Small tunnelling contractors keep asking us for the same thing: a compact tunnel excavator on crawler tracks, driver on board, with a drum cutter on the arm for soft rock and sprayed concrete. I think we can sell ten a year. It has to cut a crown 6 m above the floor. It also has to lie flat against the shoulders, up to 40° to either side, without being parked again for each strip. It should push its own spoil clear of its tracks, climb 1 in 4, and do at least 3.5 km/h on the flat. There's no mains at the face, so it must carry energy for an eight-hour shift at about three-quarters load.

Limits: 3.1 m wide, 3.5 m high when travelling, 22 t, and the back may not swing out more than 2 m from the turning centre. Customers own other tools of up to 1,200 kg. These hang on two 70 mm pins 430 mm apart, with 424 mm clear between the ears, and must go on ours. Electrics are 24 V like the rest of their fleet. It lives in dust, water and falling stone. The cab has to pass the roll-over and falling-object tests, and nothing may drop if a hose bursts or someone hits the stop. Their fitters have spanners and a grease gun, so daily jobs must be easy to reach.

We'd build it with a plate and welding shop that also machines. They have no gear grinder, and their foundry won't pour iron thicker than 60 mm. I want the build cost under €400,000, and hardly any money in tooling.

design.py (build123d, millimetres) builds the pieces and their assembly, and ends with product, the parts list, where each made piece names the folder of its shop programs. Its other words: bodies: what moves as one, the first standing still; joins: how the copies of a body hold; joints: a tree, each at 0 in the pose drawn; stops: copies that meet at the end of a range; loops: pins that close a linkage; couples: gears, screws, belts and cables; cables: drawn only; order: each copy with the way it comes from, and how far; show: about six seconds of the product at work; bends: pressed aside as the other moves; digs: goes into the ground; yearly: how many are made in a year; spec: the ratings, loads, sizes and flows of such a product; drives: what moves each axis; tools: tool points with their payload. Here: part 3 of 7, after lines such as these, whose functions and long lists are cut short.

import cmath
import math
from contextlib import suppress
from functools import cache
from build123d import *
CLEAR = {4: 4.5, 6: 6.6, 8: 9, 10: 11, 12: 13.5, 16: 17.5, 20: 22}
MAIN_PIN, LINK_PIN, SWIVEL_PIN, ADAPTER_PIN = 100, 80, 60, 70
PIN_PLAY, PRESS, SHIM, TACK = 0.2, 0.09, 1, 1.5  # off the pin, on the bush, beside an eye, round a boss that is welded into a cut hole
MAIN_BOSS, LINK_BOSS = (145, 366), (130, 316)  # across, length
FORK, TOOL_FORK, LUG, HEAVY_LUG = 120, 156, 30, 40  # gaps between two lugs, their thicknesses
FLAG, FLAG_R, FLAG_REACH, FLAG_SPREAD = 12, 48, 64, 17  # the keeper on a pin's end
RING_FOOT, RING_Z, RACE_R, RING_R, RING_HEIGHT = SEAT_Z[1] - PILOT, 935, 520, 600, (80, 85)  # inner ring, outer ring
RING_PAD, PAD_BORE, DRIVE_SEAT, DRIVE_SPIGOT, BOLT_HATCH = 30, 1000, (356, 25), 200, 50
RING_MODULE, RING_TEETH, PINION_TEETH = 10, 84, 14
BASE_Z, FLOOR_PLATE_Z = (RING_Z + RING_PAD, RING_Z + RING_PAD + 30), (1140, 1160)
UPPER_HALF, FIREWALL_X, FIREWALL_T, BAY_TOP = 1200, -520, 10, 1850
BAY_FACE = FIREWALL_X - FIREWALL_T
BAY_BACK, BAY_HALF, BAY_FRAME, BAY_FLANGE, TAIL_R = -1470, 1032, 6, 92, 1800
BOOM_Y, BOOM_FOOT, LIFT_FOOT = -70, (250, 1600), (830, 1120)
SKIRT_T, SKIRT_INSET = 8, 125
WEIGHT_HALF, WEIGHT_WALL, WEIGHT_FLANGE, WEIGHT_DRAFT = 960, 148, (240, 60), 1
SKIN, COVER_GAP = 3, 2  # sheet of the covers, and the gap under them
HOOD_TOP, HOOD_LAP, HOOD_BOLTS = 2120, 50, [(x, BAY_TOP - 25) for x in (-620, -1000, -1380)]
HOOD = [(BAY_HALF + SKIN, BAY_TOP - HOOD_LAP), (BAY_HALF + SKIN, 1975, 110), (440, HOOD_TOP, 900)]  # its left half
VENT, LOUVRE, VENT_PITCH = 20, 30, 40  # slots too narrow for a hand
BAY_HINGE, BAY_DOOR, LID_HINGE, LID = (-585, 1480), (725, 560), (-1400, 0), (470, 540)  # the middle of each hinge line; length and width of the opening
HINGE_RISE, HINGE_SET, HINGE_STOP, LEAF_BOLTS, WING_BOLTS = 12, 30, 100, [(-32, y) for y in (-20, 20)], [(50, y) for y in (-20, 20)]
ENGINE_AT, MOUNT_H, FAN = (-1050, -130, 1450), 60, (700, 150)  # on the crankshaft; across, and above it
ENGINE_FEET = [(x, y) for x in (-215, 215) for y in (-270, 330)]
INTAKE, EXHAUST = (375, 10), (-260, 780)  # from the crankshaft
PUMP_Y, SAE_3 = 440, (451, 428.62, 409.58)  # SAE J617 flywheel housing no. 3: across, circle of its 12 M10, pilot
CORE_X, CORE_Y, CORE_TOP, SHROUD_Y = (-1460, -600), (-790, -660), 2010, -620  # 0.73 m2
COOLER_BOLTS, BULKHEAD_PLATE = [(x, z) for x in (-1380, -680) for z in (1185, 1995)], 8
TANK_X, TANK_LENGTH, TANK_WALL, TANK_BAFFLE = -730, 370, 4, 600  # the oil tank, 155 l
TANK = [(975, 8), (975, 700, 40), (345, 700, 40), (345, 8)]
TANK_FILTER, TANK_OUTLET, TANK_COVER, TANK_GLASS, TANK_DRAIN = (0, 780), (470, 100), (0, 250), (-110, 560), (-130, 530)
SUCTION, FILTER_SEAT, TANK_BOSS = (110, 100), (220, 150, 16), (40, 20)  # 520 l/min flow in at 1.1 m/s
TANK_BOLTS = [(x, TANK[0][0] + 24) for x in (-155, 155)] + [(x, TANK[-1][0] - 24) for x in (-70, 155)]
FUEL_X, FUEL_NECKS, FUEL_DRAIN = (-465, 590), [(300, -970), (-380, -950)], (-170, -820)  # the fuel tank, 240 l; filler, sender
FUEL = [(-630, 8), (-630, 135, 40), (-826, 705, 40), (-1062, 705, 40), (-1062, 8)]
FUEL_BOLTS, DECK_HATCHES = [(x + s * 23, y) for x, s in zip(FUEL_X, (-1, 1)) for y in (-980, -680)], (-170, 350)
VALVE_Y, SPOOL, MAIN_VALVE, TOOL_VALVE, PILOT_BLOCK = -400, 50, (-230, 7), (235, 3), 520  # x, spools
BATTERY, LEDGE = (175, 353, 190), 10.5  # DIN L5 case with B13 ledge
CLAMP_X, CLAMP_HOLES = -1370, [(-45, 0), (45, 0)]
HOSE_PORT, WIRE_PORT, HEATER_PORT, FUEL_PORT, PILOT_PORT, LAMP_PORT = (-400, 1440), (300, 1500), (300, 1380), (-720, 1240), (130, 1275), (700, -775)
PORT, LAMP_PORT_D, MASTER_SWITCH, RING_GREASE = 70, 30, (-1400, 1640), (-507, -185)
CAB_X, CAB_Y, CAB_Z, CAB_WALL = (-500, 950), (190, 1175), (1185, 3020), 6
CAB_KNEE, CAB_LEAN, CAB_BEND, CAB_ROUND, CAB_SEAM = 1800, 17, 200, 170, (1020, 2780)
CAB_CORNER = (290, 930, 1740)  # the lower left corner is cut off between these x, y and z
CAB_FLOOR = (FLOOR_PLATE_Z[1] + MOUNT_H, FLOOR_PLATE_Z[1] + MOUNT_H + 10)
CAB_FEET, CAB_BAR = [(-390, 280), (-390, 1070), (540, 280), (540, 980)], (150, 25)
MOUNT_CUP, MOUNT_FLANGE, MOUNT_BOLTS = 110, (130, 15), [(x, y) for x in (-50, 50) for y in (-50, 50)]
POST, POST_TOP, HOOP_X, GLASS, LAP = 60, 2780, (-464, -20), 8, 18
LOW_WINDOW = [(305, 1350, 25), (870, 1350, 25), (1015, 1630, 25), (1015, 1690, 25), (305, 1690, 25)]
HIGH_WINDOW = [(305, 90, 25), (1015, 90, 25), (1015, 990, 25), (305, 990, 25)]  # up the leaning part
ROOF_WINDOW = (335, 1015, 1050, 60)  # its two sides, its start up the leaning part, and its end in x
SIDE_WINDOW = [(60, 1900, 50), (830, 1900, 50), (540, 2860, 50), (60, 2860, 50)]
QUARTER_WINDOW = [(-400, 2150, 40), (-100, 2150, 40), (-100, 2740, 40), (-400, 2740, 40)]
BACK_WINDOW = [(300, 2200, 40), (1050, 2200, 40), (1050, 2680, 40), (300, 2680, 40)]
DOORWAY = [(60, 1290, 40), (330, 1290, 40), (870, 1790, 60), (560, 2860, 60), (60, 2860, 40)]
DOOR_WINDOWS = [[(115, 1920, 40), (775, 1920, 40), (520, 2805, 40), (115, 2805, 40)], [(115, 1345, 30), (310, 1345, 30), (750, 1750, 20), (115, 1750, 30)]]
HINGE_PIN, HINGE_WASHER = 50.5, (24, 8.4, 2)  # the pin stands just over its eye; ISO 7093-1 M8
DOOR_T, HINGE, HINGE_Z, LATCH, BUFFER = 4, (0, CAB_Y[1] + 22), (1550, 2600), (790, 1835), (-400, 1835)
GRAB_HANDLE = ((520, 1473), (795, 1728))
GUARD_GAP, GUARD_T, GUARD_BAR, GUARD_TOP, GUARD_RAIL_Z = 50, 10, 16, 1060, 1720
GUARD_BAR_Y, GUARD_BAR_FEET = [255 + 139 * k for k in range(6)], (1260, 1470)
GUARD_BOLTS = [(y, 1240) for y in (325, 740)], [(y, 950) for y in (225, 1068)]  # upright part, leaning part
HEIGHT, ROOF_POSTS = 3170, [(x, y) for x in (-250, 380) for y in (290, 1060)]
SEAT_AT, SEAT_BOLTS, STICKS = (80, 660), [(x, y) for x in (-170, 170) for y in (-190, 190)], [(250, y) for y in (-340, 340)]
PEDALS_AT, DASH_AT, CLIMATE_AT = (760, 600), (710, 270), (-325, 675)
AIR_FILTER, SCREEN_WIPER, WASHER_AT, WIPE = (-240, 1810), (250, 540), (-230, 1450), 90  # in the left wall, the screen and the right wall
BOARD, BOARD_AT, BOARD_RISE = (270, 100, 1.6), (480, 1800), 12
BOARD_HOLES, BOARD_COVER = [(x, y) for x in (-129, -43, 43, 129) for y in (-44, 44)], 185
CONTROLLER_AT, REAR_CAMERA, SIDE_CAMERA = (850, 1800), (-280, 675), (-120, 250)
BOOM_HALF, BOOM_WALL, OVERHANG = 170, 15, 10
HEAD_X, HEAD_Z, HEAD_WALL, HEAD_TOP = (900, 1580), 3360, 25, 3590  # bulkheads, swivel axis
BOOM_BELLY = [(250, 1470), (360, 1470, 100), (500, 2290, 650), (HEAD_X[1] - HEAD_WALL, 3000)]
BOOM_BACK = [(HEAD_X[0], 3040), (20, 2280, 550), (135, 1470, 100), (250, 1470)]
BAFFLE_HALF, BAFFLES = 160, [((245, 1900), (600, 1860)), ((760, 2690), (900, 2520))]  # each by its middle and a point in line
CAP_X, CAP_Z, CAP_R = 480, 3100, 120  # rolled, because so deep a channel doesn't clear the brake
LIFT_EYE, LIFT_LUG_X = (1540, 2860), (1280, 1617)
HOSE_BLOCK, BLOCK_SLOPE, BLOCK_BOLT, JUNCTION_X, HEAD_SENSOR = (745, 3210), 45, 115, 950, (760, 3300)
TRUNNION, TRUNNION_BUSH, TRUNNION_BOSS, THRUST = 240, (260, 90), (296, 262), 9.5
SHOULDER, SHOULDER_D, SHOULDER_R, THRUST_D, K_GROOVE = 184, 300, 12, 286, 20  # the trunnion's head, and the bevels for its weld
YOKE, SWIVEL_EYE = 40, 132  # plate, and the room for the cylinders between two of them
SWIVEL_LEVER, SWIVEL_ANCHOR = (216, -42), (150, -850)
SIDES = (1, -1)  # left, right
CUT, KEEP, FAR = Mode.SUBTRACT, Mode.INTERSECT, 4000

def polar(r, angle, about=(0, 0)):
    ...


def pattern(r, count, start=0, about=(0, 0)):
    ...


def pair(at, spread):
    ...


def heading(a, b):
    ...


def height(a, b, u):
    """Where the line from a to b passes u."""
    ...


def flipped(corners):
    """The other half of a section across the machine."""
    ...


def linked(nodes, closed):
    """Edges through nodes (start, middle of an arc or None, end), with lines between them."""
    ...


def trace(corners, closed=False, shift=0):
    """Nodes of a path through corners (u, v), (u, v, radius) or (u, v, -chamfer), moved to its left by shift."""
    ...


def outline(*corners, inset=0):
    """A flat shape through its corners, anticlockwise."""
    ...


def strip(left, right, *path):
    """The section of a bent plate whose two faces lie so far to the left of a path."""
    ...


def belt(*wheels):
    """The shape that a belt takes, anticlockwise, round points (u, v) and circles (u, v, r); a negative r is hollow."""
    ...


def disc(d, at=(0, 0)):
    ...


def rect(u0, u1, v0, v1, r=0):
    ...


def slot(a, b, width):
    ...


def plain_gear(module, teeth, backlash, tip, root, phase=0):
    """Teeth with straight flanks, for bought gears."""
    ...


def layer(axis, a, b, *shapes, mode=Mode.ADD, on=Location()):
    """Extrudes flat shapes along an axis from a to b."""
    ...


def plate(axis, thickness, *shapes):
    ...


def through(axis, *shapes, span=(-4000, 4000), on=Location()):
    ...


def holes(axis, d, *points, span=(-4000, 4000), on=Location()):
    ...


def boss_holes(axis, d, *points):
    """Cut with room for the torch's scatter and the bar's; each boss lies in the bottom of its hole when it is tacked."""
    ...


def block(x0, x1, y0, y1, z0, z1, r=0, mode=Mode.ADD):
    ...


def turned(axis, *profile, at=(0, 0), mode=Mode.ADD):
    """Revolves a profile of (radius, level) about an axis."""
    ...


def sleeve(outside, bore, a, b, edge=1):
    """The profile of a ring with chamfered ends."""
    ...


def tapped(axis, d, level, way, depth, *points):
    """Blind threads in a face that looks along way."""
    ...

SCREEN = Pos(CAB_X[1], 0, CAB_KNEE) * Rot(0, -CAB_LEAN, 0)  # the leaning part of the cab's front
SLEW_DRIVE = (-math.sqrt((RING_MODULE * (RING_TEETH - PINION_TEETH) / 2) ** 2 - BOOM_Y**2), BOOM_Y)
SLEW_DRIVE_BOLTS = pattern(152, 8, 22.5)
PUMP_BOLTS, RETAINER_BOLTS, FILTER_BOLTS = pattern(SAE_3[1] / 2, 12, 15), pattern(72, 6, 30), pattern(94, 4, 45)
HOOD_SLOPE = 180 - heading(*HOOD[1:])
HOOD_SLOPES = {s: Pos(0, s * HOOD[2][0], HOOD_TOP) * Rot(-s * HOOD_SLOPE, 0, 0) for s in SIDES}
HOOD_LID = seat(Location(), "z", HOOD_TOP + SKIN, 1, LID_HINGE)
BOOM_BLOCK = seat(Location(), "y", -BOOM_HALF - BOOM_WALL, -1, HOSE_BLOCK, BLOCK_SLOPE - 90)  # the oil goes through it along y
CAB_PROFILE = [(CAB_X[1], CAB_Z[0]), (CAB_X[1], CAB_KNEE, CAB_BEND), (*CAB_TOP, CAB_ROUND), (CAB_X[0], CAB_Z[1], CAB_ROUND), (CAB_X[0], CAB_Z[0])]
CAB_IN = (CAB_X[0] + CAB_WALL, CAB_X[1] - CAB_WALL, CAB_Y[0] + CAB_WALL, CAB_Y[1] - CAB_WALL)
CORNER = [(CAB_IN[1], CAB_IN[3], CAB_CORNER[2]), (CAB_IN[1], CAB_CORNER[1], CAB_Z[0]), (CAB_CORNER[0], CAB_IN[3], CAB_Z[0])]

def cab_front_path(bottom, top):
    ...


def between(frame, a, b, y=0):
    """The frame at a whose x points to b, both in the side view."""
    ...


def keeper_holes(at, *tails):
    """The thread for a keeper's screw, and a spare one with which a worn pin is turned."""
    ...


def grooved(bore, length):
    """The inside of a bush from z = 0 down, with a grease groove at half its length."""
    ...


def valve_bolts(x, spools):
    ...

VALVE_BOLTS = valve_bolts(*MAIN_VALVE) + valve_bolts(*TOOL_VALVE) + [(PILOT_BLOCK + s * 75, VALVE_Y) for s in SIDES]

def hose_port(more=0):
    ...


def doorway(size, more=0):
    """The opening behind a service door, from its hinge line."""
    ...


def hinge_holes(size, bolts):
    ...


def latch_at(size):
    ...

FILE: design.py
def make_engine_hood():
    """It has vents over the cooler's cold side and over the pumps, and holes for intake, tailpipe and oil filter"""
    along = lambda y: (y - HOOD[2][0]) / math.cos(math.radians(HOOD_SLOPE))
    vents = lambda first, last, a, b: [slot((x, a), (x, b), VENT) for x in range(first, last, -VENT_PITCH)]
    with BuildPart() as p:
        layer("x", BAY_BACK, BAY_FACE - 1, strip(0, SKIN, *HOOD, *flipped(HOOD)))
        through("z", *vents(-580, -1430, -385, -500), span=(-20, 20), on=HOOD_SLOPES[-1])
        through("z", *vents(-880, -1190, 140, 300), *vents(-880, -1430, 340, 500), span=(-20, 20), on=HOOD_SLOPES[1])
        holes("z", 170, (ENGINE_AT[0] + EXHAUST[0], along(ENGINE_AT[1] + EXHAUST[1])), span=(-20, 20), on=HOOD_SLOPES[1])
        holes("z", 190, (TANK_X, along(TANK_FILTER[1])), span=(-20, 20), on=HOOD_SLOPES[1])
        holes("z", 110, (ENGINE_AT[0] + INTAKE[0], ENGINE_AT[1] + INTAKE[1]))
        through("z", doorway(LID), on=HOOD_LID)
        holes("z", CLEAR[6], *hinge_holes(LID, LEAF_BOLTS), on=HOOD_LID)
        holes("y", CLEAR[8], *HOOD_BOLTS)
    return p.part


def make_hood_end():
    half = [(HOOD[0][0], BAY_TOP + COVER_GAP - SKIN), *HOOD[1:]]
    with BuildPart() as p:
        layer("x", 0, SKIN, outline(*half, *flipped(half), inset=SKIN))
    return p.part


def make_tail_cover():
    """It roofs the hollow of the counterweight"""
    with BuildPart() as p:
        layer("z", BAY_TOP + COVER_GAP, BAY_TOP + COVER_GAP + SKIN, rect(-TAIL_R, BAY_BACK, -WEIGHT_HALF + 40, WEIGHT_HALF - 40) & disc(2 * TAIL_R - 60))
    return p.part


def make_lid_frame():
    """It stiffens the opening, and keeps drip water out"""
    with BuildPart() as p:
        layer("z", -SKIN, 0, rect(-55, HINGE_SET + LID[0] + 50, -LID[1] / 2 - 30, LID[1] / 2 + 30, 20))
        through("z", doorway(LID))
        holes("z", CLEAR[6], *hinge_holes(LID, LEAF_BOLTS))
    return p.part


def service_door(size, width, columns):
    """A plate with slots of this width, in columns that run from one x to another"""
    rows = int(size[1] / 2 / VENT_PITCH - 0.5)
    with BuildPart() as p:
        layer("z", 0, DOOR_T, doorway(size, LAP))
        through("z", *(slot((a, k * VENT_PITCH), (b, k * VENT_PITCH), width) for a, b in columns for k in range(-rows, rows + 1)))
        holes("z", CLEAR[6], *hinge_holes(size, WING_BOLTS))
        holes("z", 30, latch_at(size))
        holes("z", 4, *pattern(28, 2, 90, latch_at(size)))
    return p.part


def make_bay_door():
    return service_door(BAY_DOOR, LOUVRE, [(90, 335), (375, 620)])


def make_hood_lid():
    return service_door(LID, VENT, [(90, 370)])


def make_friction_leaf():
    """The fixed half of a torque hinge, with its pin and its stop"""
    axis = (0, HINGE_RISE)
    with BuildPart() as p:
        block(-50, 0, -35, 35, 0, 8)
        plate("y", 70, disc(20, axis))
        plate("y", 28, outline(axis, polar(24, HINGE_STOP, axis), (-24, 8), (0, 8)))
        holes("y", 20.6, axis, span=(-15, 15))
        plate("y", 70, disc(8, axis))
        holes("z", 6, *LEAF_BOLTS)
    return p.part


def make_friction_wing():
    with BuildPart() as p:
        block(12, 65, -35, 35, DOOR_T, HINGE_RISE)
        plate("y", 29.6, disc(20, (0, HINGE_RISE)), rect(0, 14, DOOR_T, HINGE_RISE))
        holes("y", 8.1, (0, HINGE_RISE))
        holes("z", 6, *WING_BOLTS)
    return p.part


# ================================================================ tanks and power unit


def make_tank_shell():
    with BuildPart() as p:
        plate("x", TANK_LENGTH - 2 * TANK_WALL, strip(0, TANK_WALL, *TANK))
        holes("z", FILTER_SEAT[1], TANK_FILTER)
        holes("y", FILTER_SEAT[1], TANK_COVER, span=(TANK_BAFFLE, FAR))
        holes("y", 22, TANK_GLASS, span=(TANK_BAFFLE, FAR))
    return p.part


def make_tank_end():
    with BuildPart() as p:
        plate("x", TANK_WALL, outline(*TANK))
    return p.part


def make_tank_outlet_end():
    with BuildPart() as p:
        add(make_tank_end())
        holes("x", SUCTION[1], TANK_OUTLET)
    return p.part


def make_tank_baffle():
    """The returning oil flows over it, and sheds its air before it reaches the outlet."""
    half, foot = TANK_LENGTH / 2 - TANK_WALL, TANK[0][1]
    with BuildPart() as p:
        plate("y", TANK_WALL, outline((-half, foot, -50), (half, foot, -50), (half, 400), (-half, 400)))
    return p.part


def make_tank_spigot():
    with BuildPart() as p:
        turned("z", *sleeve(*SUCTION, 0, 30))
    return p.part


def make_tank_floor():
    with BuildPart() as p:
        layer("z", 0, TANK[0][1], rect(-TANK_LENGTH / 2 - 8, TANK_LENGTH / 2 + 8, TANK[-1][0] - 42, TANK[0][0] + 42, 10))
        through("z", rect(-TANK_LENGTH, TANK_BOLTS[2][0] - 20, 0, TANK[-1][0], 10))  # it passes the pumps' flange
        holes("z", CLEAR[12], *TANK_BOLTS)
        holes("z", 22, TANK_DRAIN)
    return p.part


def make_tank_boss():
    with BuildPart() as p:
        turned("z", *sleeve(TANK_BOSS[0], 0, 0, TANK_BOSS[1]))
        holes("z", 20, (0, 0))
    return p.part


def make_filter_seat():
    with BuildPart() as p:
        layer("z", 0, FILTER_SEAT[2], disc(FILTER_SEAT[0]))
        holes("z", FILTER_SEAT[1], (0, 0))
        holes("z", 10, *FILTER_BOLTS)
    return p.part


def make_return_filter():
    """Its lid stands through the hood, where the element is changed and oil is filled in."""
    with BuildPart() as p:
        turned("z", (0, -420), (65, -420), (65, 0), (108, 0), (108, 12), (78, 12), (78, 200, -8), (20, 200), (20, 215), (0, 215))
        layer("y", -90, 0, disc(76, (0, 60)))
        holes("z", CLEAR[10], *FILTER_BOLTS)
    return p.part


def make_cleaning_cover():
    """It has the filter's flange."""
    with BuildPart() as p:
        turned("z", (0, -8), (74.5, -8, -1), (74.5, 0), (108, 0), (108, 12, -2), (0, 12))
        holes("z", CLEAR[10], *FILTER_BOLTS)
    return p.part


def make_sight_glass():
    with BuildPart() as p:
        layer("z", -12, 0, disc(20))
        layer("z", 0, 10, outline(*pattern(16, 6)))
    return p.part


def make_fuel_shell():
    with BuildPart() as p:
        layer("x", FUEL_X[0] + TANK_WALL, FUEL_X[1] - TANK_WALL, strip(0, TANK_WALL, *FUEL))
        holes("z", 70, *FUEL_NECKS)
    return p.part


def make_fuel_end():
    with BuildPart() as p:
        plate("x", TANK_WALL, outline(*FUEL))
    return p.part


def make_fuel_baffle():
    (inner, foot), outer = FUEL[0], FUEL[-1][0]
    with BuildPart() as p:
        plate("x", TANK_WALL, outline((inner, foot - TANK_WALL, -50), *FUEL[1:4], (outer, foot - TANK_WALL, -50), inset=TANK_WALL))
        holes("x", 120, (FUEL_NECKS[1][1] + 10, 610))
    return p.part


def make_fuel_floor():
    with BuildPart() as p:
        layer("z", 0, FUEL[0][1], rect(FUEL_X[0] - 42, FUEL_X[1] + 42, FUEL[-1][0] - 6, FUEL[0][0] + 6, 10))
        holes("z", CLEAR[12], *FUEL_BOLTS)
        holes("z", 22, FUEL_DRAIN)
    return p.part


def make_tank_neck():
    with BuildPart() as p:
        turned("z", *sleeve(90, 70, 0, 20))
    return p.part


def make_filler_cap():
    with BuildPart() as p:
        turned("z", (0, 0), (35, 0), (35, 20), (50, 20), (50, 42, -6), (0, 42))
        block(-40, 40, -5, 5, 42, 60, 4)
    return p.part


def make_fuel_sender():
    """Its tube gauges the level and draws from 15 above the floor."""
    foot = FUEL[0][1] + 15 - FUEL[2][1]
    with BuildPart() as p:
        turned("z", (0, foot), (16, foot), (16, 0), (35, 0), (35, 20), (50, 20), (50, 50, -4), (0, 50))
    return p.part


def make_rubber_mount():
    with BuildPart() as p:
        turned("z", (0, -18), (8, -18), (8, 0), (42, 0), (42, 6), (35, MOUNT_H / 2), (42, MOUNT_H - 6), (42, MOUNT_H), (0, MOUNT_H))
        tapped("z", 16, MOUNT_H, 1, 30, (0, 0))
    return p.part


MOUNT_TOP = MOUNT_H - CAB_BAR[1]


def make_mount_cup():
    """The cab stands on four mounts whose steel cores can't be drawn out through their flanges, even without the rubber."""
    (side, thick), r = MOUNT_FLANGE, MOUNT_CUP / 2
    with BuildPart() as p:
        block(-side / 2, side / 2, -side / 2, side / 2, 0, thick, 12)
        turned("z", (r - 6, 0), (r - 6, -42), (r, -42), (r, 0))
        holes("z", 56, (0, 0))
        holes("z", CLEAR[12], *MOUNT_BOLTS)
    return p.part


def make_mount_rubber():
    thick, top = MOUNT_FLANGE[1], MOUNT_TOP - 5
    with BuildPart() as p:
        turned("z", (20, -15), (44, -15), (44, 0), (28, 0), (28, thick), (46, thick), (44, top), (20, top))
    return p.part


def make_mount_core():
    with BuildPart() as p:
        turned("z", (0, -32), (44, -32), (44, -15), (20, -15), (20, MOUNT_TOP - 5), (46, MOUNT_TOP - 5), (46, MOUNT_TOP), (0, MOUNT_TOP))
        tapped("z", 20, MOUNT_TOP, 1, 38, (0, 0))
    return p.part


FOOT_Z = FLOOR_PLATE_Z[1] + MOUNT_H - ENGINE_AT[2]
ENGINE_PIPES = {"hot water": (56, (115, 425)), "cold water": (56, (-180, 20)), "hot air": (80, (-225, 365)), "cold air": (80, (205, 325))}  # across, place


def make_engine():
    """Block, head, sump, flywheel housing, turbochargers, starter, alternator, compressor and fan, round the crankshaft."""
    hub, housing = (0, FAN[1]), SAE_3[0] / 2
    with BuildPart() as p:
        plate("y", 660, outline((-120, -245, 20), (120, -245, 20), (130, -110), (160, -100), (160, 60), (115, 140), (115, 400), (90, 400), (90, 470, 25), (-90, 470, 25), (-90, 400), (-115, 400), (-115, 140), (-160, 60), (-160, -100), (-130, -110)))
        turned("y", (0, 330), (housing, 330), (housing, PUMP_Y), (SAE_3[2] / 2, PUMP_Y), (SAE_3[2] / 2, PUMP_Y - 10), (0, PUMP_Y - 10))
        turned("y", (0, -330), (45, -330), (45, -400), (90, -400), (90, -440), (0, -440), at=hub)
        layer("y", -432, -408, *(outline(*(polar(r, a + b, hub) for r, b in ((80, -14), (FAN[0] / 2, -15), (FAN[0] / 2, 15), (80, 14)))) for a in range(0, 360, 45)))
        layer("y", -260, 260, disc(80, (-145, 330)), disc(70, (140, 330)))
        layer("y", -160, -40, disc(150, (-200, 260)))
        layer("y", 40, 160, disc(150, (-200, 260)))
        layer("y", -320, -150, disc(140, (150, 180)))
        layer("y", -210, -30, disc(110, (205, 20)))
        layer("y", 110, 335, disc(105, (165, -30)))
        layer("y", -60, 40, *(disc(d, at) for d, at in ENGINE_PIPES.values()))
        for x, y in ENGINE_FEET:
            side = math.copysign(1, x)
            layer("y", y - 40, y + 40, outline((side * 110, FOOT_Z), (x + side * 35, FOOT_Z), (x + side * 35, FOOT_Z + 20), (side * 165, FOOT_Z + 20), (side * 150, -90), (side * 110, -90)))
        holes("z", CLEAR[16], *ENGINE_FEET, span=(FOOT_Z, FOOT_Z + 20))
        holes("z", 44, *ENGINE_FEET, span=(FOOT_Z + 20, 600))
        tapped("y", 10, PUMP_Y, 1, 22, *PUMP_BOLTS)
        layer("y", 70, 160, slot((-200, 260), (EXHAUST[0], 360), 70))
        turned("y", (0, 120), (40, 120), (40, 380), (105, 400), (105, 830), (60, 860), (0, 860), at=(EXHAUST[0], 360))  # particle filter
        turned("z", (38, 440), (60, 440), (60, 690), (57, 690), (57, 475), (42, 475), (42, 750), (38, 750), at=EXHAUST)  # tailpipe in its heat shield
        block(115, INTAKE[0] + 40, 100, 260, 380, 400)  # bracket of the air cleaner
    return p.part


def make_air_cleaner():
    """With its duct over the engine's head to the turbochargers."""
    (d, (x, z)), top = ENGINE_PIPES["hot air"], 530
    duct = Wire(FilletPolyline((INTAKE[0], 240, 490), (130, 240, top), (x, -5, top), (x, -5, z + d / 2), radius=70).edges())
    with BuildPart() as p:
        turned("y", (0, -50), (85, -50, -12), (85, 310, -12), (0, 310), at=(INTAKE[0], 490))
        block(INTAKE[0] - 40, INTAKE[0] + 40, 100, 260, 400, 430)
        layer("z", 540, 720, disc(90, INTAKE))
        sweep(Plane(duct @ 0, z_dir=duct % 0) * disc(76), duct)
    return p.part


def make_pre_cleaner():
    with BuildPart() as p:
        turned("z", (45, 0), (52, 0), (52, 22), (110, 22), (110, 60, 15), (50, 115, 60), (0, 115), (0, 30), (45, 30))
    return p.part


def make_pump_group():
    """Work pump and tool pump, each with its regulator, on one suction pipe, and the pilot pump on their end."""
    pipe = (-30, FLOOR_PLATE_Z[1] + TANK_OUTLET[1] - ENGINE_AT[2])
    with BuildPart() as p:
        turned("y", (0, PUMP_Y - 6), (SAE_3[2] / 2 - 0.05, PUMP_Y - 6, -1), (SAE_3[2] / 2 - 0.05, PUMP_Y), (SAE_3[0] / 2, PUMP_Y), (SAE_3[0] / 2, PUMP_Y + 15), (190, PUMP_Y + 15), (150, PUMP_Y + 30), (0, PUMP_Y + 30))
        holes("y", CLEAR[10], *PUMP_BOLTS)
        layer("y", PUMP_Y, PUMP_Y + 510, disc(170))
        for start in (PUMP_Y + 45, PUMP_Y + 290):
            layer("y", start, start + 220, rect(-104, 104, -112, 112, 70))
            layer("y", start + 30, start + 190, rect(-55, 55, 100, 150, 8))
            layer("z", pipe[1], -90, disc(80, (pipe[0], start + 115)))
        layer("y", PUMP_Y + 90, PUMP_Y + 460, disc(120, pipe))
        layer("x", pipe[0], 40, disc(SUCTION[0], (TANK_OUTLET[0] - ENGINE_AT[1], pipe[1])))
        layer("y", PUMP_Y + 510, PUMP_Y + 590, slot((0, -18), (0, 18), 80))
    return p.part


def make_cooler_pack():
    """Cores for water, oil and charge air; on their hot side the fan's shroud, on their cold side condenser and expansion tank."""
    deck, (rear, front), (cold, hot), fan = FLOOR_PLATE_Z[1], CORE_X, CORE_Y, (ENGINE_AT[0], ENGINE_AT[2] + FAN[1])
    with BuildPart() as p:
        block(rear, front, cold, hot, deck, CORE_TOP, 10)
        block(rear + 60, front - 180, cold - 30, cold, 1290, 1720)
        through("y", *(rect(rear + 75, front - 195 + 110 * (not 1270 < z < 1730), z, z + 18) for z in range(1240, 1950, 36)))
        block(rear + 10, front - 10, hot, SHROUD_Y, deck + 50, CORE_TOP - 20, 10)
        layer("y", SHROUD_Y, SHROUD_Y + 95, disc(FAN[0] + 36, fan))
        block(rear + 60, front - 90, hot, SHROUD_Y - 6, deck + 70, CORE_TOP - 40, mode=CUT)
        holes("y", FAN[0] + 24, fan, span=(hot, 0))
        block(front - 160, front - 40, cold - 100, cold, 1790, 1930, 15)
        layer("z", 1930, 1955, disc(50, (front - 100, cold - 55)))
        tapped("y", 10, cold, -1, 20, *COOLER_BOLTS)
    return p.part


PORT_Z = BASE_Z[1] + 270
DUCT_Z = PORT_Z + 60


def sections(x, spools):
    return [x + SPOOL * (k - (spools - 1) / 2) for k in range(spools)]


def valve_block(x, spools, piloted=0):
    """The pedals pilot its first spools; the others carry proportional solenoids, which are wired to a driver box at its end."""
    half, floor = spools * SPOOL / 2 + 60, BASE_Z[1]
    with BuildPart() as p:
        block(x - half - 40, x + half + 40, VALVE_Y - 80, VALVE_Y + 80, floor, floor + 20)
        block(x - half, x + half, VALVE_Y - 85, VALVE_Y + 85, floor + 20, floor + 220, 10)
        layer("z", floor + 220, PORT_Z, *(rect(u - 21, u + 21, VALVE_Y - 75, VALVE_Y + 75, 6) for u in sections(x, spools)))
        layer("z", PORT_Z, PORT_Z + 45, *(disc(36, (u, VALVE_Y)) for u in sections(x, spools)[piloted:]))
        layer("z", PORT_Z + 45, DUCT_Z, rect(sections(x, spools)[piloted] - 18, x + half - 10, VALVE_Y - 15, VALVE_Y + 15))
        block(x + half - 50, x + half - 5, VALVE_Y - 40, VALVE_Y + 40, floor + 220, DUCT_Z, 6)
        holes("z", CLEAR[12], *valve_bolts(x, spools))
    return p.part


def make_main_valve():
    return valve_block(*MAIN_VALVE, 2)


def make_tool_valve():
    return valve_block(*TOOL_VALVE)


def make_pilot_block():
    floor = BASE_Z[1]
    with BuildPart() as p:
        block(PILOT_BLOCK - 92, PILOT_BLOCK + 92, VALVE_Y - 50, VALVE_Y + 50, floor, floor + 20)
        block(PILOT_BLOCK - 52, PILOT_BLOCK + 52, VALVE_Y - 70, VALVE_Y + 70, floor + 20, floor + 110, 6)
        turned("z", (0, floor + 110), (15, floor + 110), (15, floor + 125), (45, floor + 125, 30), (45, floor + 235, 40), (0, floor + 235), at=(PILOT_BLOCK, VALVE_Y - 20))
        holes("z", CLEAR[12], *VALVE_BOLTS[-2:])
    return p.part


def make_slew_motor():
    """Two-stage planetary reducer, brake, piston motor and relief valves; z = 0 on its seat."""
    with BuildPart() as p:
        turned("z", (40.05, -42), (DRIVE_SPIGOT / 2, -42, -1), (DRIVE_SPIGOT / 2, 0), (175, 0), (175, 25), (128, 25), (128, 280), (100, 300), (100, 430), (0, 430), (0, 411), (56, 411), (56, 299), (21, 299), (21, 251), (111, 251), (111, 79), (40.05, 79))
        block(-75, 75, -85, 85, 430, 490, 12)
        layer("x", 75, 118, disc(42, (-35, 460)), disc(42, (35, 460)))
        holes("z", CLEAR[16], *SLEW_DRIVE_BOLTS)
    return p.part


def make_slew_rotor():
    with BuildPart() as p:
        turned("z", (0, 151), (20, 151), (20, 300), (55, 300), (55, 410), (0, 410))
    return p.part


def make_slew_pinion():
    """Pinion, shaft and planet carrier."""
    foot = RING_FOOT - BASE_Z[1] - DRIVE_SEAT[1]
    with BuildPart() as p:
        layer("z", foot + 3, foot + RING_HEIGHT[0], plain_gear(RING_MODULE, PINION_TEETH, 2.5, 1, 1.25, heading((0, 0), SLEW_DRIVE)))
        turned("z", (0, foot + RING_HEIGHT[0]), (40, foot + RING_HEIGHT[0]), (40, 80), (105, 80), (105, 150), (0, 150))
        layer("z", 150, 240, *(disc(86, at) for at in pattern(65, 3)))
    return p.part


def make_master_switch():
    """Its body lies behind z = 0; its knob stands through the bay's left side."""
    with BuildPart() as p:
        block(-35, 35, -40, 40, -55, 0, 8)
        layer("z", 0, 25, disc(25))
        layer("z", 25, 45, rect(-4, 4, -11, 11, 2))
        tapped("z", 6, 0, 1, 12, *pattern(28, 2, 90))
    return p.part


def make_battery():
    with BuildPart() as p:
        block(-BATTERY[0] / 2, BATTERY[0] / 2, -BATTERY[1] / 2, BATTERY[1] / 2, 0, LEDGE, 6)
        block(-BATTERY[0] / 2, BATTERY[0] / 2, 13 - BATTERY[1] / 2, BATTERY[1] / 2 - 13, LEDGE, BATTERY[2], 6)
        through("z", *(rect(-100, -40, s * 145 - 40, s * 145 + 40) for s in SIDES), span=(BATTERY[2] - 22, 300))
        layer("z", BATTERY[2] - 22, BATTERY[2] - 3, *(disc(18, (-64, s * 145)) for s in SIDES))
    return p.part


def make_battery_clamp():
    """Its rib stands on the deck, its wings lie on the ledges."""
    with BuildPart() as p:
        block(-60, 60, -20, 20, LEDGE, 17, 8)
        block(-60, 60, -8, 8, 0, LEDGE)
        holes("z", CLEAR[8], *CLAMP_HOLES)
    return p.part


def canister(d, low, high, spread):
    """A vessel that hangs on a wall at x = 0 by a strap with two ears."""
    with BuildPart() as p:
        turned("z", (0, low), (d / 2, low, 15), (d / 2, high, d / 4), (15, high + 5), (15, high + 30), (0, high + 30), at=(d / 2 + 5, 0))
        block(0, 6, -spread - 15, spread + 15, -20, 20)
        block(0, d / 2, -d / 4, d / 4, -20, 20)
        holes("x", CLEAR[10], *pair((0, 0), spread))
    return p.part


def make_grease_pump():
    return canister(150, -110, 130, 100)


def make_extinguisher():
    return canister(140, -130, 200, 95)


def make_washer_tank():
    return canister(110, -110, 110, 80)


def make_skirt_lamp():
    with BuildPart() as p:
        turned("z", (0, -30), (26, -30), (30, -SKIRT_T), (28, -SKIRT_T), (28, 0), (34, 0), (34, 5), (20, 10, 20), (0, 10))
    return p.part


# ================================================================ cab


def corner_cut(z):
    """The corner's edge at a height: its y in the front wall, its x in the left wall."""
    part = (z - CAB_Z[0]) / (CAB_CORNER[2] - CAB_Z[0])
    return CAB_CORNER[1] + part * (CAB_IN[3] - CAB_CORNER[1]), CAB_CORNER[0] + part * (CAB_IN[1] - CAB_CORNER[0])


def make_cab_front():
    with BuildPart() as p:
        layer("y", *CAB_IN[2:], strip(0, CAB_WALL, *cab_front_path(CAB_Z[0], CAB_SEAM[0])))
        through("x", outline(*LOW_WINDOW), outline(*((corner_cut(z)[0], z) for z in (1100, 1750)), (1300, 1100)))
        through("x", outline(*HIGH_WINDOW), span=(-20, 20), on=SCREEN)
        holes("x", 21, SCREEN_WIPER, span=(-20, 20), on=SCREEN)
        holes("x", CLEAR[6], *pattern(55, 2, 90, SCREEN_WIPER), span=(-20, 20), on=SCREEN)
    return p.part


def roof_window(low, high, more=0, mode=Mode.ADD):
    """What lies between two levels over the opening through which the driver sees the tunnel's crown."""
    right, left, start, end = ROOF_WINDOW
    path = [cab_front_path(0, start + 40)[-1], CAB_PROFILE[2], (end + 40, CAB_Z[1])]
    layer("y", right - more, left + more, strip(-low, -high, *path), mode=mode)
    layer("x", low, high, rect(right - more, left + more, start - more, start + 90, 25 + more), mode=mode, on=SCREEN)
    layer("z", CAB_Z[1] + low, CAB_Z[1] + high, rect(end - more, end + 90, right - more, left + more, 25 + more), mode=mode)


def make_roof_glass():
    with BuildPart() as p:
        roof_window(0, GLASS, LAP)
    return p.part


def make_cab_roof():
    with BuildPart() as p:
        layer("y", *CAB_IN[2:], strip(0, CAB_WALL, cab_front_path(0, CAB_SEAM[0])[-1], *CAB_PROFILE[2:4], (CAB_X[0], CAB_SEAM[1])))
        roof_window(-20, 20, mode=CUT)
        holes("z", 6, *pair(SIDE_CAMERA, 55), *pattern(55, 2, 90, REAR_CAMERA))
        holes("z", 14, SIDE_CAMERA, REAR_CAMERA)
    return p.part


BOARD_POSTS = [(BOARD_AT[0] + u, BOARD_AT[1] + v) for u, v in BOARD_HOLES]
BOARD_COVER_BOLTS = pair(BOARD_AT, BOARD_COVER)
AIR_FILTER_BOLTS = [(u, v) for u in (-115, 115) for v in (-145, 145)]


def make_cab_back():
    with BuildPart() as p:
        layer("x", CAB_X[0], CAB_IN[0], rect(*CAB_IN[2:], CAB_Z[0], CAB_SEAM[1]))
        through("x", outline(*BACK_WINDOW))
        holes("x", PORT, WIRE_PORT, HEATER_PORT)
        holes("x", 6, *pair(CONTROLLER_AT, 115), *BOARD_COVER_BOLTS)
        holes("x", 4, *BOARD_POSTS)
    return p.part


def make_cab_right_wall():
    with BuildPart() as p:
        layer("y", CAB_Y[0], CAB_IN[2], outline(*CAB_PROFILE))
        through("y", outline(*SIDE_WINDOW), outline(*QUARTER_WINDOW))
        holes("y", PORT, PILOT_PORT)
        holes("y", 10, *pair(WASHER_AT, 80))
    return p.part

def make_cab_left_wall():
    with BuildPart() as p:
        layer("y", CAB_IN[3], CAB_Y[1], outline((CAB_CORNER[0], CAB_Z[0]), (CAB_X[1], height(CORNER[2][::2], CORNER[0][::2], CAB_X[1])), *CAB_PROFILE[1:]))
        through("y", outline(*DOORWAY), outline(*QUARTER_WINDOW))
        holes("y", 6, BUFFER)
        through("y", *(slot(*pair((AIR_FILTER[0], AIR_FILTER[1] + 24 * k), 85), 12) for k in range(-5, 6)))  # fresh air
        holes("y", CLEAR[6], *((AIR_FILTER[0] + u, AIR_FILTER[1] + v) for u, v in AIR_FILTER_BOLTS))
    return p.part


def make_cab_corner():
    a, b, c = map(Vector, CORNER)
    with BuildPart() as p:
        extrude(Face(Wire.make_polygon(CORNER)), CAB_WALL, (b - a).cross(c - a))
    return p.part


SEAT_POINTS = [(SEAT_AT[0] + x, SEAT_AT[1] + y) for x, y in SEAT_BOLTS]
PEDAL_BOLTS, DASH_BOLTS, CLIMATE_BOLTS = [(PEDALS_AT[0] - 90, PEDALS_AT[1] + s * 110) for s in SIDES], [(DASH_AT[0] - 60, DASH_AT[1] + s * 30) for s in SIDES], [(CLIMATE_AT[0], CLIMATE_AT[1] + s * 265) for s in SIDES]


def make_cab_floor():
    y, x = corner_cut(CAB_FLOOR[0])
    with BuildPart() as p:
        layer("z", *CAB_FLOOR, outline((CAB_IN[0], CAB_IN[2]), (CAB_IN[1], CAB_IN[2]), (CAB_IN[1], y), (x, CAB_IN[3]), (CAB_IN[0], CAB_IN[3])))
        holes("z", CLEAR[20], *CAB_FEET)
        holes("z", 10, *SEAT_POINTS, *PEDAL_BOLTS, *DASH_BOLTS, *CLIMATE_BOLTS)
    return p.part


def cab_bar(feet, rear, left):
    """Under the floor it ties two mounts to the walls and posts"""
    with BuildPart() as p:
        layer("z", CAB_FLOOR[0] - CAB_BAR[1], CAB_FLOOR[0], rect(rear, rear + CAB_BAR[0], CAB_IN[2], left))
        holes("z", CLEAR[20], *feet)
    return p.part


def make_rear_cab_bar():
    return cab_bar(CAB_FEET[:2], CAB_IN[0], CAB_IN[3])


def make_front_cab_bar():
    return cab_bar(CAB_FEET[2:], CAB_FEET[2][0] - CAB_BAR[0] / 2, 1050)


def tube(length):
    """Square tube 60 x 5 of the cab's frame, along z"""
    with BuildPart() as p:
        layer("z", 0, length, rect(-POST / 2, POST / 2, -POST / 2, POST / 2, 8))
        through("z", rect(5 - POST / 2, POST / 2 - 5, 5 - POST / 2, POST / 2 - 5, 3))
    return p.part


def make_cab_post():
    return tube(POST_TOP - CAB_FLOOR[1])


def make_cab_rail():
    return tube(CAB_IN[3] - CAB_IN[2])


def pane(window):
    with BuildPart() as p:
        layer("z", 0, GLASS, outline(*window, inset=-LAP))
    return p.part


def make_door():
    with BuildPart() as p:
        layer("y", CAB_Y[1], CAB_Y[1] + DOOR_T, outline(*DOORWAY, inset=-LAP))
        through("y", *(outline(*window) for window in DOOR_WINDOWS))
        holes("y", 30, LATCH)
        holes("y", 4, *pattern(28, 2, 90, LATCH))
    return p.part


def make_hinge_pin():
    wall = CAB_Y[1] - HINGE[1]
    with BuildPart() as p:
        layer("z", -50, 0, belt((-45, wall), (10, wall), (0, 0, 13)))
        turned("z", (0, 0), (6.95, 0), (6.95, HINGE_PIN, -0.5), (0, HINGE_PIN))
        tapped("z", 8, HINGE_PIN, 1, 20, (0, 0))
    return p.part


def make_hinge_washer():
    outside, bore, thick = HINGE_WASHER
    with BuildPart() as p:
        turned("z", *sleeve(outside, bore, 0, thick, 0))
    return p.part


def make_hinge_eye():
    face = CAB_Y[1] + DOOR_T - HINGE[1]
    with BuildPart() as p:
        layer("z", 0, 50, belt((46, face), (90, face), (90, face + 8), (0, 0, 13)))
        holes("z", 14, (0, 0))
    return p.part


def make_grab_handle():
    """Stands on z = 0, along x."""
    half = math.dist(*GRAB_HANDLE) / 2
    path = Plane.XZ.location * Wire(linked(trace([(-half, 0), (-half, 60, 35), (half, 60, 35), (half, 0)]), False))
    with BuildPart() as p:
        sweep(Plane(path @ 0, z_dir=path % 0) * disc(20), path)
    return p.part


CAM_Z, LATCH_BOLTS = -DOOR_T - CAB_WALL - 0.1, pattern(28, 2, 90)


def make_latch_body():
    with BuildPart() as p:
        layer("z", 0, 4, slot(*LATCH_BOLTS, 36))
        layer("z", CAM_Z + 0.1, 10, disc(29.8))
        holes("z", 14, (0, 0))
        holes("z", CLEAR[4], *LATCH_BOLTS)
    return p.part


def make_latch_handle():
    with BuildPart() as p:
        layer("z", CAM_Z - 4.8, CAM_Z, rect(-4.5, 4.5, -4.5, 4.5))
        layer("z", CAM_Z, 10.1, disc(13.9))
        layer("z", 10.1, 22, slot((0, 0), (-80, 0), 24))
        tapped("z", 6, CAM_Z - 4.8, -1, 14, (0, 0))
    return p.part


def make_latch_cam():
    """Its tail is the inside handle. The ramp of 10 degrees on its leading edge draws the door in against the seal."""
    with BuildPart() as p:
        layer("z", CAM_Z - 5, CAM_Z, belt((-65, 0, 13), (90, 0, 18)))
        layer("z", CAM_Z - 35, CAM_Z - 5, disc(24, (-65, 0)))
        through("x", outline((-2, CAM_Z), polar(25, -10, (-2, CAM_Z)), (23, CAM_Z)), span=(30, 120))
        through("z", rect(-4.5, 4.5, -4.5, 4.5))
    return p.part


def make_door_seal():
    """Drawn free; the shut door presses its hollow lip in by 2, with about 70 N a metre."""
    with BuildPart() as p:
        layer("y", CAB_IN[3], CAB_Y[1] + 2, outline(*DOORWAY))
        through("y", outline(*DOORWAY, inset=12))
        through("y", outline(*DOORWAY, inset=5), span=(CAB_Y[1] - 2, FAR))
    return p.part


def make_door_holder():
    with BuildPart() as p:
        turned("z", (0, -CAB_WALL), (3, -CAB_WALL), (3, 0), (20, 0), (16, 2 * (HINGE[1] - CAB_Y[1]) - DOOR_T), (0, 2 * (HINGE[1] - CAB_Y[1]) - DOOR_T))
    return p.part


GUARD_FACE, GUARD_EDGE = GUARD_GAP + GUARD_T, (200, 1100)


def make_front_guard():
    with BuildPart() as p:
        layer("y", *GUARD_EDGE, strip(-GUARD_GAP, -GUARD_FACE, *cab_front_path(1135, GUARD_TOP)))
        through("x", outline(*LOW_WINDOW[:1], (850, 1350, 25), (995, 1620, 25), (995, 1690, 25), LOW_WINDOW[4]), outline((795, 1130), (1110, 1130), (1110, 1720)))
        through("x", outline(*HIGH_WINDOW), span=(0, 100), on=SCREEN)
        holes("x", CLEAR[16], *GUARD_BOLTS[0])
        holes("x", CLEAR[16], *GUARD_BOLTS[1], span=(0, 100), on=SCREEN)
    return p.part


def guard_bar_path(foot):
    return Plane.XZ.location * Wire(linked(trace(cab_front_path(foot, GUARD_TOP - 20), shift=-GUARD_FACE - GUARD_BAR / 2), False))


def guard_bar(foot):
    path = guard_bar_path(foot)
    with BuildPart() as p:
        sweep(Plane(path @ 0, z_dir=path % 0) * disc(GUARD_BAR), path)
    return p.part


def make_guard_bar():
    return guard_bar(GUARD_BAR_FEET[0])


def make_short_guard_bar():
    return guard_bar(GUARD_BAR_FEET[1])


def make_guard_rail():
    face = CAB_X[1] + GUARD_FACE
    with BuildPart() as p:
        layer("z", 0, 25, outline((face, GUARD_EDGE[0] - 15), (face + 60, GUARD_EDGE[0] - 15, 15), (face + 60, GUARD_EDGE[1] - 10, 15), (face, GUARD_EDGE[1] - 10)))
        through("z", *(slot((face - 10, y), (face + 8, y), 26) for y in GUARD_BAR_Y))
    return p.part


def spacer(length):
    with BuildPart() as p:
        turned("z", *sleeve(40, 0, -length, 0))
        tapped("z", 16, 0, 1, 28, (0, 0))
    return p.part


def make_guard_spacer():
    return spacer(GUARD_GAP)


def make_roof_post():
    return spacer(HEIGHT - 20 - CAB_Z[1])


def make_roof_guard():
    top = HEIGHT - 10
    visor = [(770, top - 130), (425, top, 40)]
    with BuildPart() as p:
        layer("y", 215, 1135, strip(0, 10, *visor, (-380, top, 40), (-490, top - 100)))  # falls in front, where the raised console passes
        through("z", *(slot((-150, y), (60, y), 60) for y in range(315, 1060, 90)), *(slot((150, y), (355, y), 60) for y in range(405, 970, 90)))
        through("z", *(slot((75, y), (300, y), 60) for y in range(405, 970, 90)), span=(-20, 20), on=between(Location(), *reversed(visor)))
        holes("z", CLEAR[16], *ROOF_POSTS)
    return p.part


def make_seat():
    """Suspension, cushion, back, head rest and two consoles; z = 0 on the cab's floor."""
    with BuildPart() as p:
        block(-200, 200, -215, 215, 0, 10, 15)
        block(-140, 140, -160, 160, 10, 400, 20)
        plate("y", 480, outline((-250, 400, 30), (270, 400, 30), (280, 540, 50), (-130, 510, 40), (-210, 1100, 40), (-320, 1090, 40)))
        plate("y", 260, outline((-300, 1080), (-235, 1080), (-215, 1290, 35), (-320, 1290, 35)))
        for s in SIDES:
            layer("y", s * 275, s * 400, outline((-150, 470, 15), (320, 470, 30), (320, 620, 20), (-150, 660, 20)))
        block(-60, 60, -280, 280, 440, 500)
        layer("y", 400, 416, slot((200, 540), (315, 680), 22))  # safety lever
        layer("y", 416, 440, disc(30, (315, 680)))
        holes("z", CLEAR[10], *SEAT_BOLTS, span=(0, 10))
        layer("z", 600, 640, *(disc(70, at) for at in STICKS))
        tapped("z", 20, 640, 1, 25, *STICKS)
        layer("z", 600, 655, *(rect(x - 12, x + 12, -360, -320, 3) for x in (60, 100, 140)))  # switches for coupler, lamps and wiper
    return p.part


def make_joystick():
    """Two axes, a thumb roller and a button."""
    with BuildPart() as p:
        turned("z", (0, -20), (10, -20), (10, 0), (34, 0), (14, 55), (14, 70), (22, 90), (25, 190, 18), (0, 190))
        plate("y", 12, disc(20, (-14, 180)))
        layer("x", 0, 29, disc(14, (0, 150)))
    return p.part


def make_pedals():
    with BuildPart() as p:
        block(-110, 110, -130, 130, 0, 10, 10)
        block(-40, 40, -110, 110, 10, 70, 8)
        for s in SIDES:
            layer("y", s * 15, s * 95, strip(0, 10, (-60, 45), (120, 130)))
            layer("y", s * 20, s * 36, strip(0, 16, (30, 60), (60, 400, 200), (-40, 700)))
        holes("z", CLEAR[10], *((-90, s * 110) for s in SIDES))
    return p.part


DASH_T, DISPLAY_Z, STOP_Z, KEY_Z = 10, 790, 600, 490
DASH_HOLES = pair((0, DISPLAY_Z), 37.5) + pair((0, STOP_Z), 24) + pair((0, KEY_Z), 24)


def make_dash_post():
    with BuildPart() as p:
        plate("y", 110, strip(0, DASH_T, (-85, 0), (0, 0, 30), (0, 900)))
        holes("z", CLEAR[10], *((-60, s * 30) for s in SIDES))
        holes("x", CLEAR[6], *DASH_HOLES)
    return p.part


def make_display():
    with BuildPart() as p:
        layer("x", -45, 0, rect(-65, 110, -110, 110, 12))
        tapped("x", 6, 0, 1, 12, *pair((0, 0), 37.5))
    return p.part


def make_stop_button():
    with BuildPart() as p:
        layer("x", -55, 0, rect(-36, 36, -36, 36, 6))
        turned("x", (0, -55), (12, -55), (12, -70), (20, -70), (20, -84, 8), (0, -84))
        tapped("x", 6, 0, 1, 12, *pair((0, 0), 24))
    return p.part


def make_key_switch():
    with BuildPart() as p:
        layer("x", -55, 0, rect(-36, 36, -36, 36, 6))
        layer("x", -62, -55, disc(28))
        block(-88, -62, -2, 2, -12, 12)
        tapped("x", 6, 0, 1, 12, *pair((0, 0), 24))
    return p.part


def make_climate_unit():
    with BuildPart() as p:
        block(-90, 90, -240, 240, 0, 330, 20)
        block(-30, 30, -285, 285, 0, 6)
        holes("z", CLEAR[10], *((0, s * 265) for s in SIDES))
    return p.part


def make_air_filter():
    """Hangs on z = 0 behind the slots in the wall; the climate unit draws through it and keeps the cab over pressure."""
    with BuildPart() as p:
        block(-130, 130, -160, 160, 0, 100, 12)
        block(-102, 102, -132, 132, 0, 15, 6, CUT)
        tapped("z", 6, 0, -1, 12, *AIR_FILTER_BOLTS)
    return p.part


def make_wiper_motor():
    """It lies inside the wall, whose outer face is z = 0."""
    with BuildPart() as p:
        block(-42, 42, -80, 80, -76, -CAB_WALL, 12)
        layer("z", -CAB_WALL, 14, disc(20))
        holes("z", 10.1, (0, 0), span=(-50, 20))
        tapped("z", 6, -CAB_WALL, 1, 12, *pattern(55, 2, 90))
    return p.part


def make_wiper_arm():
    with BuildPart() as p:
        turned("z", (0, -49), (5, -49), (5, 14.2), (12, 14.2), (12, 28, -2), (0, 28))
        block(0, 420, -5, 5, 20, 26)
        layer("x", 200, 620, outline((-0.5, GLASS), (0.5, GLASS), (5, 16), (5, 20), (-5, 20), (-5, 16)))
    return p.part


def make_controller():
    """Lies on z = 0."""
    with BuildPart() as p:
        block(-130, 130, -70, 70, 0, 6, 10)
        block(-98, 98, -70, 70, 6, 45, 10)
        block(-70, 70, -88, -70, 10, 40)  # its two keyed sockets
        holes("z", CLEAR[6], *pair((0, 0), 115))
    return p.part


def make_camera():
    with BuildPart() as p:
        block(-68, 68, -25, 25, 0, 6, 6)
        block(-38, 38, -35, 35, 0, 60, 8)
        layer("y", -48, -35, disc(40, (0, 32)))
        holes("z", CLEAR[6], *pair((0, 0), 55))
    return p.part


def make_relay_board():
    with BuildPart() as p:
        layer("z", 0, BOARD[2], rect(-BOARD[0] / 2, BOARD[0] / 2, -BOARD[1] / 2, BOARD[1] / 2, 3))
        holes("z", 4.3, *BOARD_HOLES)
    return p.part


def make_board_spacer():
    with BuildPart() as p:
        layer("z", 0, BOARD_RISE, outline(*pattern(4, 6)))
        layer("z", -6, 0, disc(4))
        holes("z", 4, (0, 0), span=(3, BOARD_RISE))
    return p.part


def make_board_cover():
    wall, end = BOARD_COVER - 25, BOARD_COVER + 20
    with BuildPart() as p:
        plate("y", 170, strip(0, 2, (-end, 0), (-wall, 0, 5), (-wall, 62, 3), (wall, 62, 3), (wall, 0, 5), (end, 0)))
        holes("z", CLEAR[6], *pair((0, 0), BOARD_COVER))
    return p.part


def grommet(hole, wall):
    """For a hole of this shape in a wall from z = 0 up."""
    with BuildPart() as p:
        layer("z", 0, wall, hole(0))
        layer("z", -4, 0, hole(12))
        layer("z", wall, wall + 4, hole(12))
        through("z", hole(-12))
    return p.part


def make_cab_grommet():
    return grommet(lambda more: disc(PORT + more), CAB_WALL)


def make_firewall_grommet():
    return grommet(lambda more: disc(PORT + more), FIREWALL_T)


def make_deck_grommet():
    """A sleeve with a collar, pushed in from above."""
    with BuildPart() as p:
        turned("z", (9, -20), (LAMP_PORT_D / 2 + 0.2, -20, -1), (LAMP_PORT_D / 2 + 0.2, 0), (21, 0), (21, 4), (9, 4))
    return p.part


def make_edge_trim():
    return grommet(hose_port, FIREWALL_T)


# ================================================================ boom

BOOM_IN, NOSE_Z = BOOM_HALF - BOOM_WALL, BOOM_BELLY[-1][1]
CAP = [(BOOM_HALF, CAP_Z), (BOOM_HALF, HEAD_TOP - BOOM_WALL, CAP_R), (-BOOM_HALF, HEAD_TOP - BOOM_WALL, CAP_R), (-BOOM_HALF, CAP_Z)]


def make_boom_side():
    rear, top = HEAD_X[0] + HEAD_WALL, HEAD_Z + 90
    with BuildPart() as p:
        plate("y", BOOM_WALL, outline(*BOOM_BELLY[1:], (BOOM_BELLY[-1][0], top), (rear, top), (rear, BOOM_BACK[0][1]), *BOOM_BACK[:-1]))
        boss_holes("y", MAIN_BOSS[0], BOOM_FOOT)
    return p.part


def make_boom_belly():
    with BuildPart() as p:
        plate("y", 2 * (BOOM_HALF + OVERHANG), strip(0, -BOOM_WALL, *BOOM_BELLY))
    return p.part


def make_boom_back():
    with BuildPart() as p:
        plate("y", 2 * (BOOM_HALF + OVERHANG), strip(0, -BOOM_WALL, *BOOM_BACK))
    return p.part


LUG_HEEL = (LIFT_LUG_X[0] + 10, height(*BOOM_BELLY[-2:], LIFT_LUG_X[0] + 10))
LUG_BAFFLE = (polar(BAFFLE_HALF, heading(*BOOM_BELLY[-2:]) + 90, LUG_HEEL), LUG_HEEL)


def make_boom_baffle():
    with BuildPart() as p:
        plate("z", 10, rect(-BAFFLE_HALF, BAFFLE_HALF, -BOOM_IN, BOOM_IN))
        holes("z", 120, (0, 0))
    return p.part


def bulkhead(bottom):
    with BuildPart() as p:
        layer("x", 0, HEAD_WALL, outline((BOOM_HALF, bottom), *CAP[1:3], (-BOOM_HALF, bottom)))
        boss_holes("x", TRUNNION_BOSS[0], (0, HEAD_Z))
    return p.part


def make_rear_bulkhead():
    return bulkhead(BOOM_BACK[0][1])


def make_nose_plate():
    return bulkhead(NOSE_Z)


def make_head_cap():
    with BuildPart() as p:
        layer("x", CAP_X, HEAD_X[1], strip(0, -BOOM_WALL, *CAP))
        holes("z", 12, *pair((0, 0), BLOCK_BOLT), span=(-20, 5), on=BOOM_BLOCK)
        holes("y", 12, HEAD_SENSOR, span=(0, FAR))
        holes("z", 8, *pair((JUNCTION_X, 0), 72))
    return p.part


def make_head_end():
    with BuildPart() as p:
        layer("x", CAP_X - 10, CAP_X, outline(*CAP, inset=-BOOM_WALL / 2))
        holes("x", 310, (0, HEAD_Z))  # access to the retainer
    return p.part


def make_trunnion_boss():
    """From its seat's mouth at z = 0 down; the two seats (H7) are ground in line when all is welded"""
    (outside, length), (seat_d, seat_length) = TRUNNION_BOSS, TRUNNION_BUSH
    with BuildPart() as p:
        turned("z", (TRUNNION / 2 + 5, -length, -2), (outside / 2, -length, -2), (outside / 2, 0, -2), (seat_d / 2, 0, -1.5), (seat_d / 2, -seat_length - 2, -1.5), (TRUNNION / 2 + 5, -seat_length - 2))
    return p.part


def make_trunnion_bush():
    """Its flange is the thrust washer, and its chamfer clears the trunnion's fillet"""
    outside, length = TRUNNION_BUSH[0] / 2 + PRESS / 2, TRUNNION_BUSH[1]
    with BuildPart() as p:
        turned("z", (TRUNNION / 2, -length, -1), (outside, -length, -1), (outside, 0), (THRUST_D / 2, 0), (THRUST_D / 2, THRUST, -1), (TRUNNION / 2, THRUST, -SHOULDER_R), *grooved(TRUNNION, length))
    return p.part


def make_trunnion_seal():
    """A V-ring on the bush's flange; its lip lies on the face that turns"""
    r, face = THRUST_D / 2, THRUST + 0.5
    with BuildPart() as p:
        turned("z", (r, 0), (r + 6, 0), (r + 6, 4), (r + 2.5, 4), (r + 6, face - 0.8), (r + 5, face + 0.2), (r, 5))
    return p.part


LEVERS = [(s * SWIVEL_LEVER[0], SWIVEL_LEVER[1]) for s in SIDES]
ANCHORS = [(s * SWIVEL_ANCHOR[0], SWIVEL_ANCHOR[1]) for s in SIDES]
BACK_CLAMPS = [(s * 190, z) for s in SIDES for z in (-200, -700)]  # they hold the back while it is bevelled


def make_swivel_yoke():
    with BuildPart() as p:
        layer("x", 0, YOKE, belt((0, 0, 182), (*LEVERS[1], 68), (0, -1, 181.5), (*LEVERS[0], 68)))
        boss_holes("x", TRUNNION_BOSS[0], (0, 0))
        holes("x", SWIVEL_PIN, *LEVERS)
        holes("x", 12, *(polar(FLAG_REACH, 90, at) for at in LEVERS))
    return p.part


def belly_at(x, belly, wall):
    """The height of the outside of a belly plate's last straight."""
    return height(*belly[-2:], x) - wall / math.cos(math.radians(heading(*belly[-2:])))


def make_lift_eye_lug():
    """It hooks round the nose plate in front, and bears on a baffle behind."""
    rear, front = LIFT_LUG_X
    top, nose = belly_at(rear, BOOM_BELLY, BOOM_WALL), HEAD_X[1]
    with BuildPart() as p:
        plate("y", HEAVY_LUG, belt((rear, top), (*LIFT_EYE, front - LIFT_EYE[0]), (front, NOSE_Z + 90), (nose, NOSE_Z + 90), (nose, belly_at(nose, BOOM_BELLY, BOOM_WALL))))
        holes("y", LINK_PIN, LIFT_EYE)
        holes("y", 30, (nose, NOSE_Z))  # cope for the nose plate's edge
        holes("y", 12, *keeper_holes(LIFT_EYE, 130, 190))
    return p.part


def make_hose_guard():
    face = -BOOM_HALF - BOOM_WALL
    with BuildPart() as p:
        layer("x", 590, 980, strip(0, 8, (face, 3330), (-398, 3330, 45), (-398, 2930)))
        through("y", outline((580, 2920), (900, 2920), (580, 3070)), outline((735, 3340), (735, 3262, 20), (990, 3230), (990, 3340)))
    return p.part
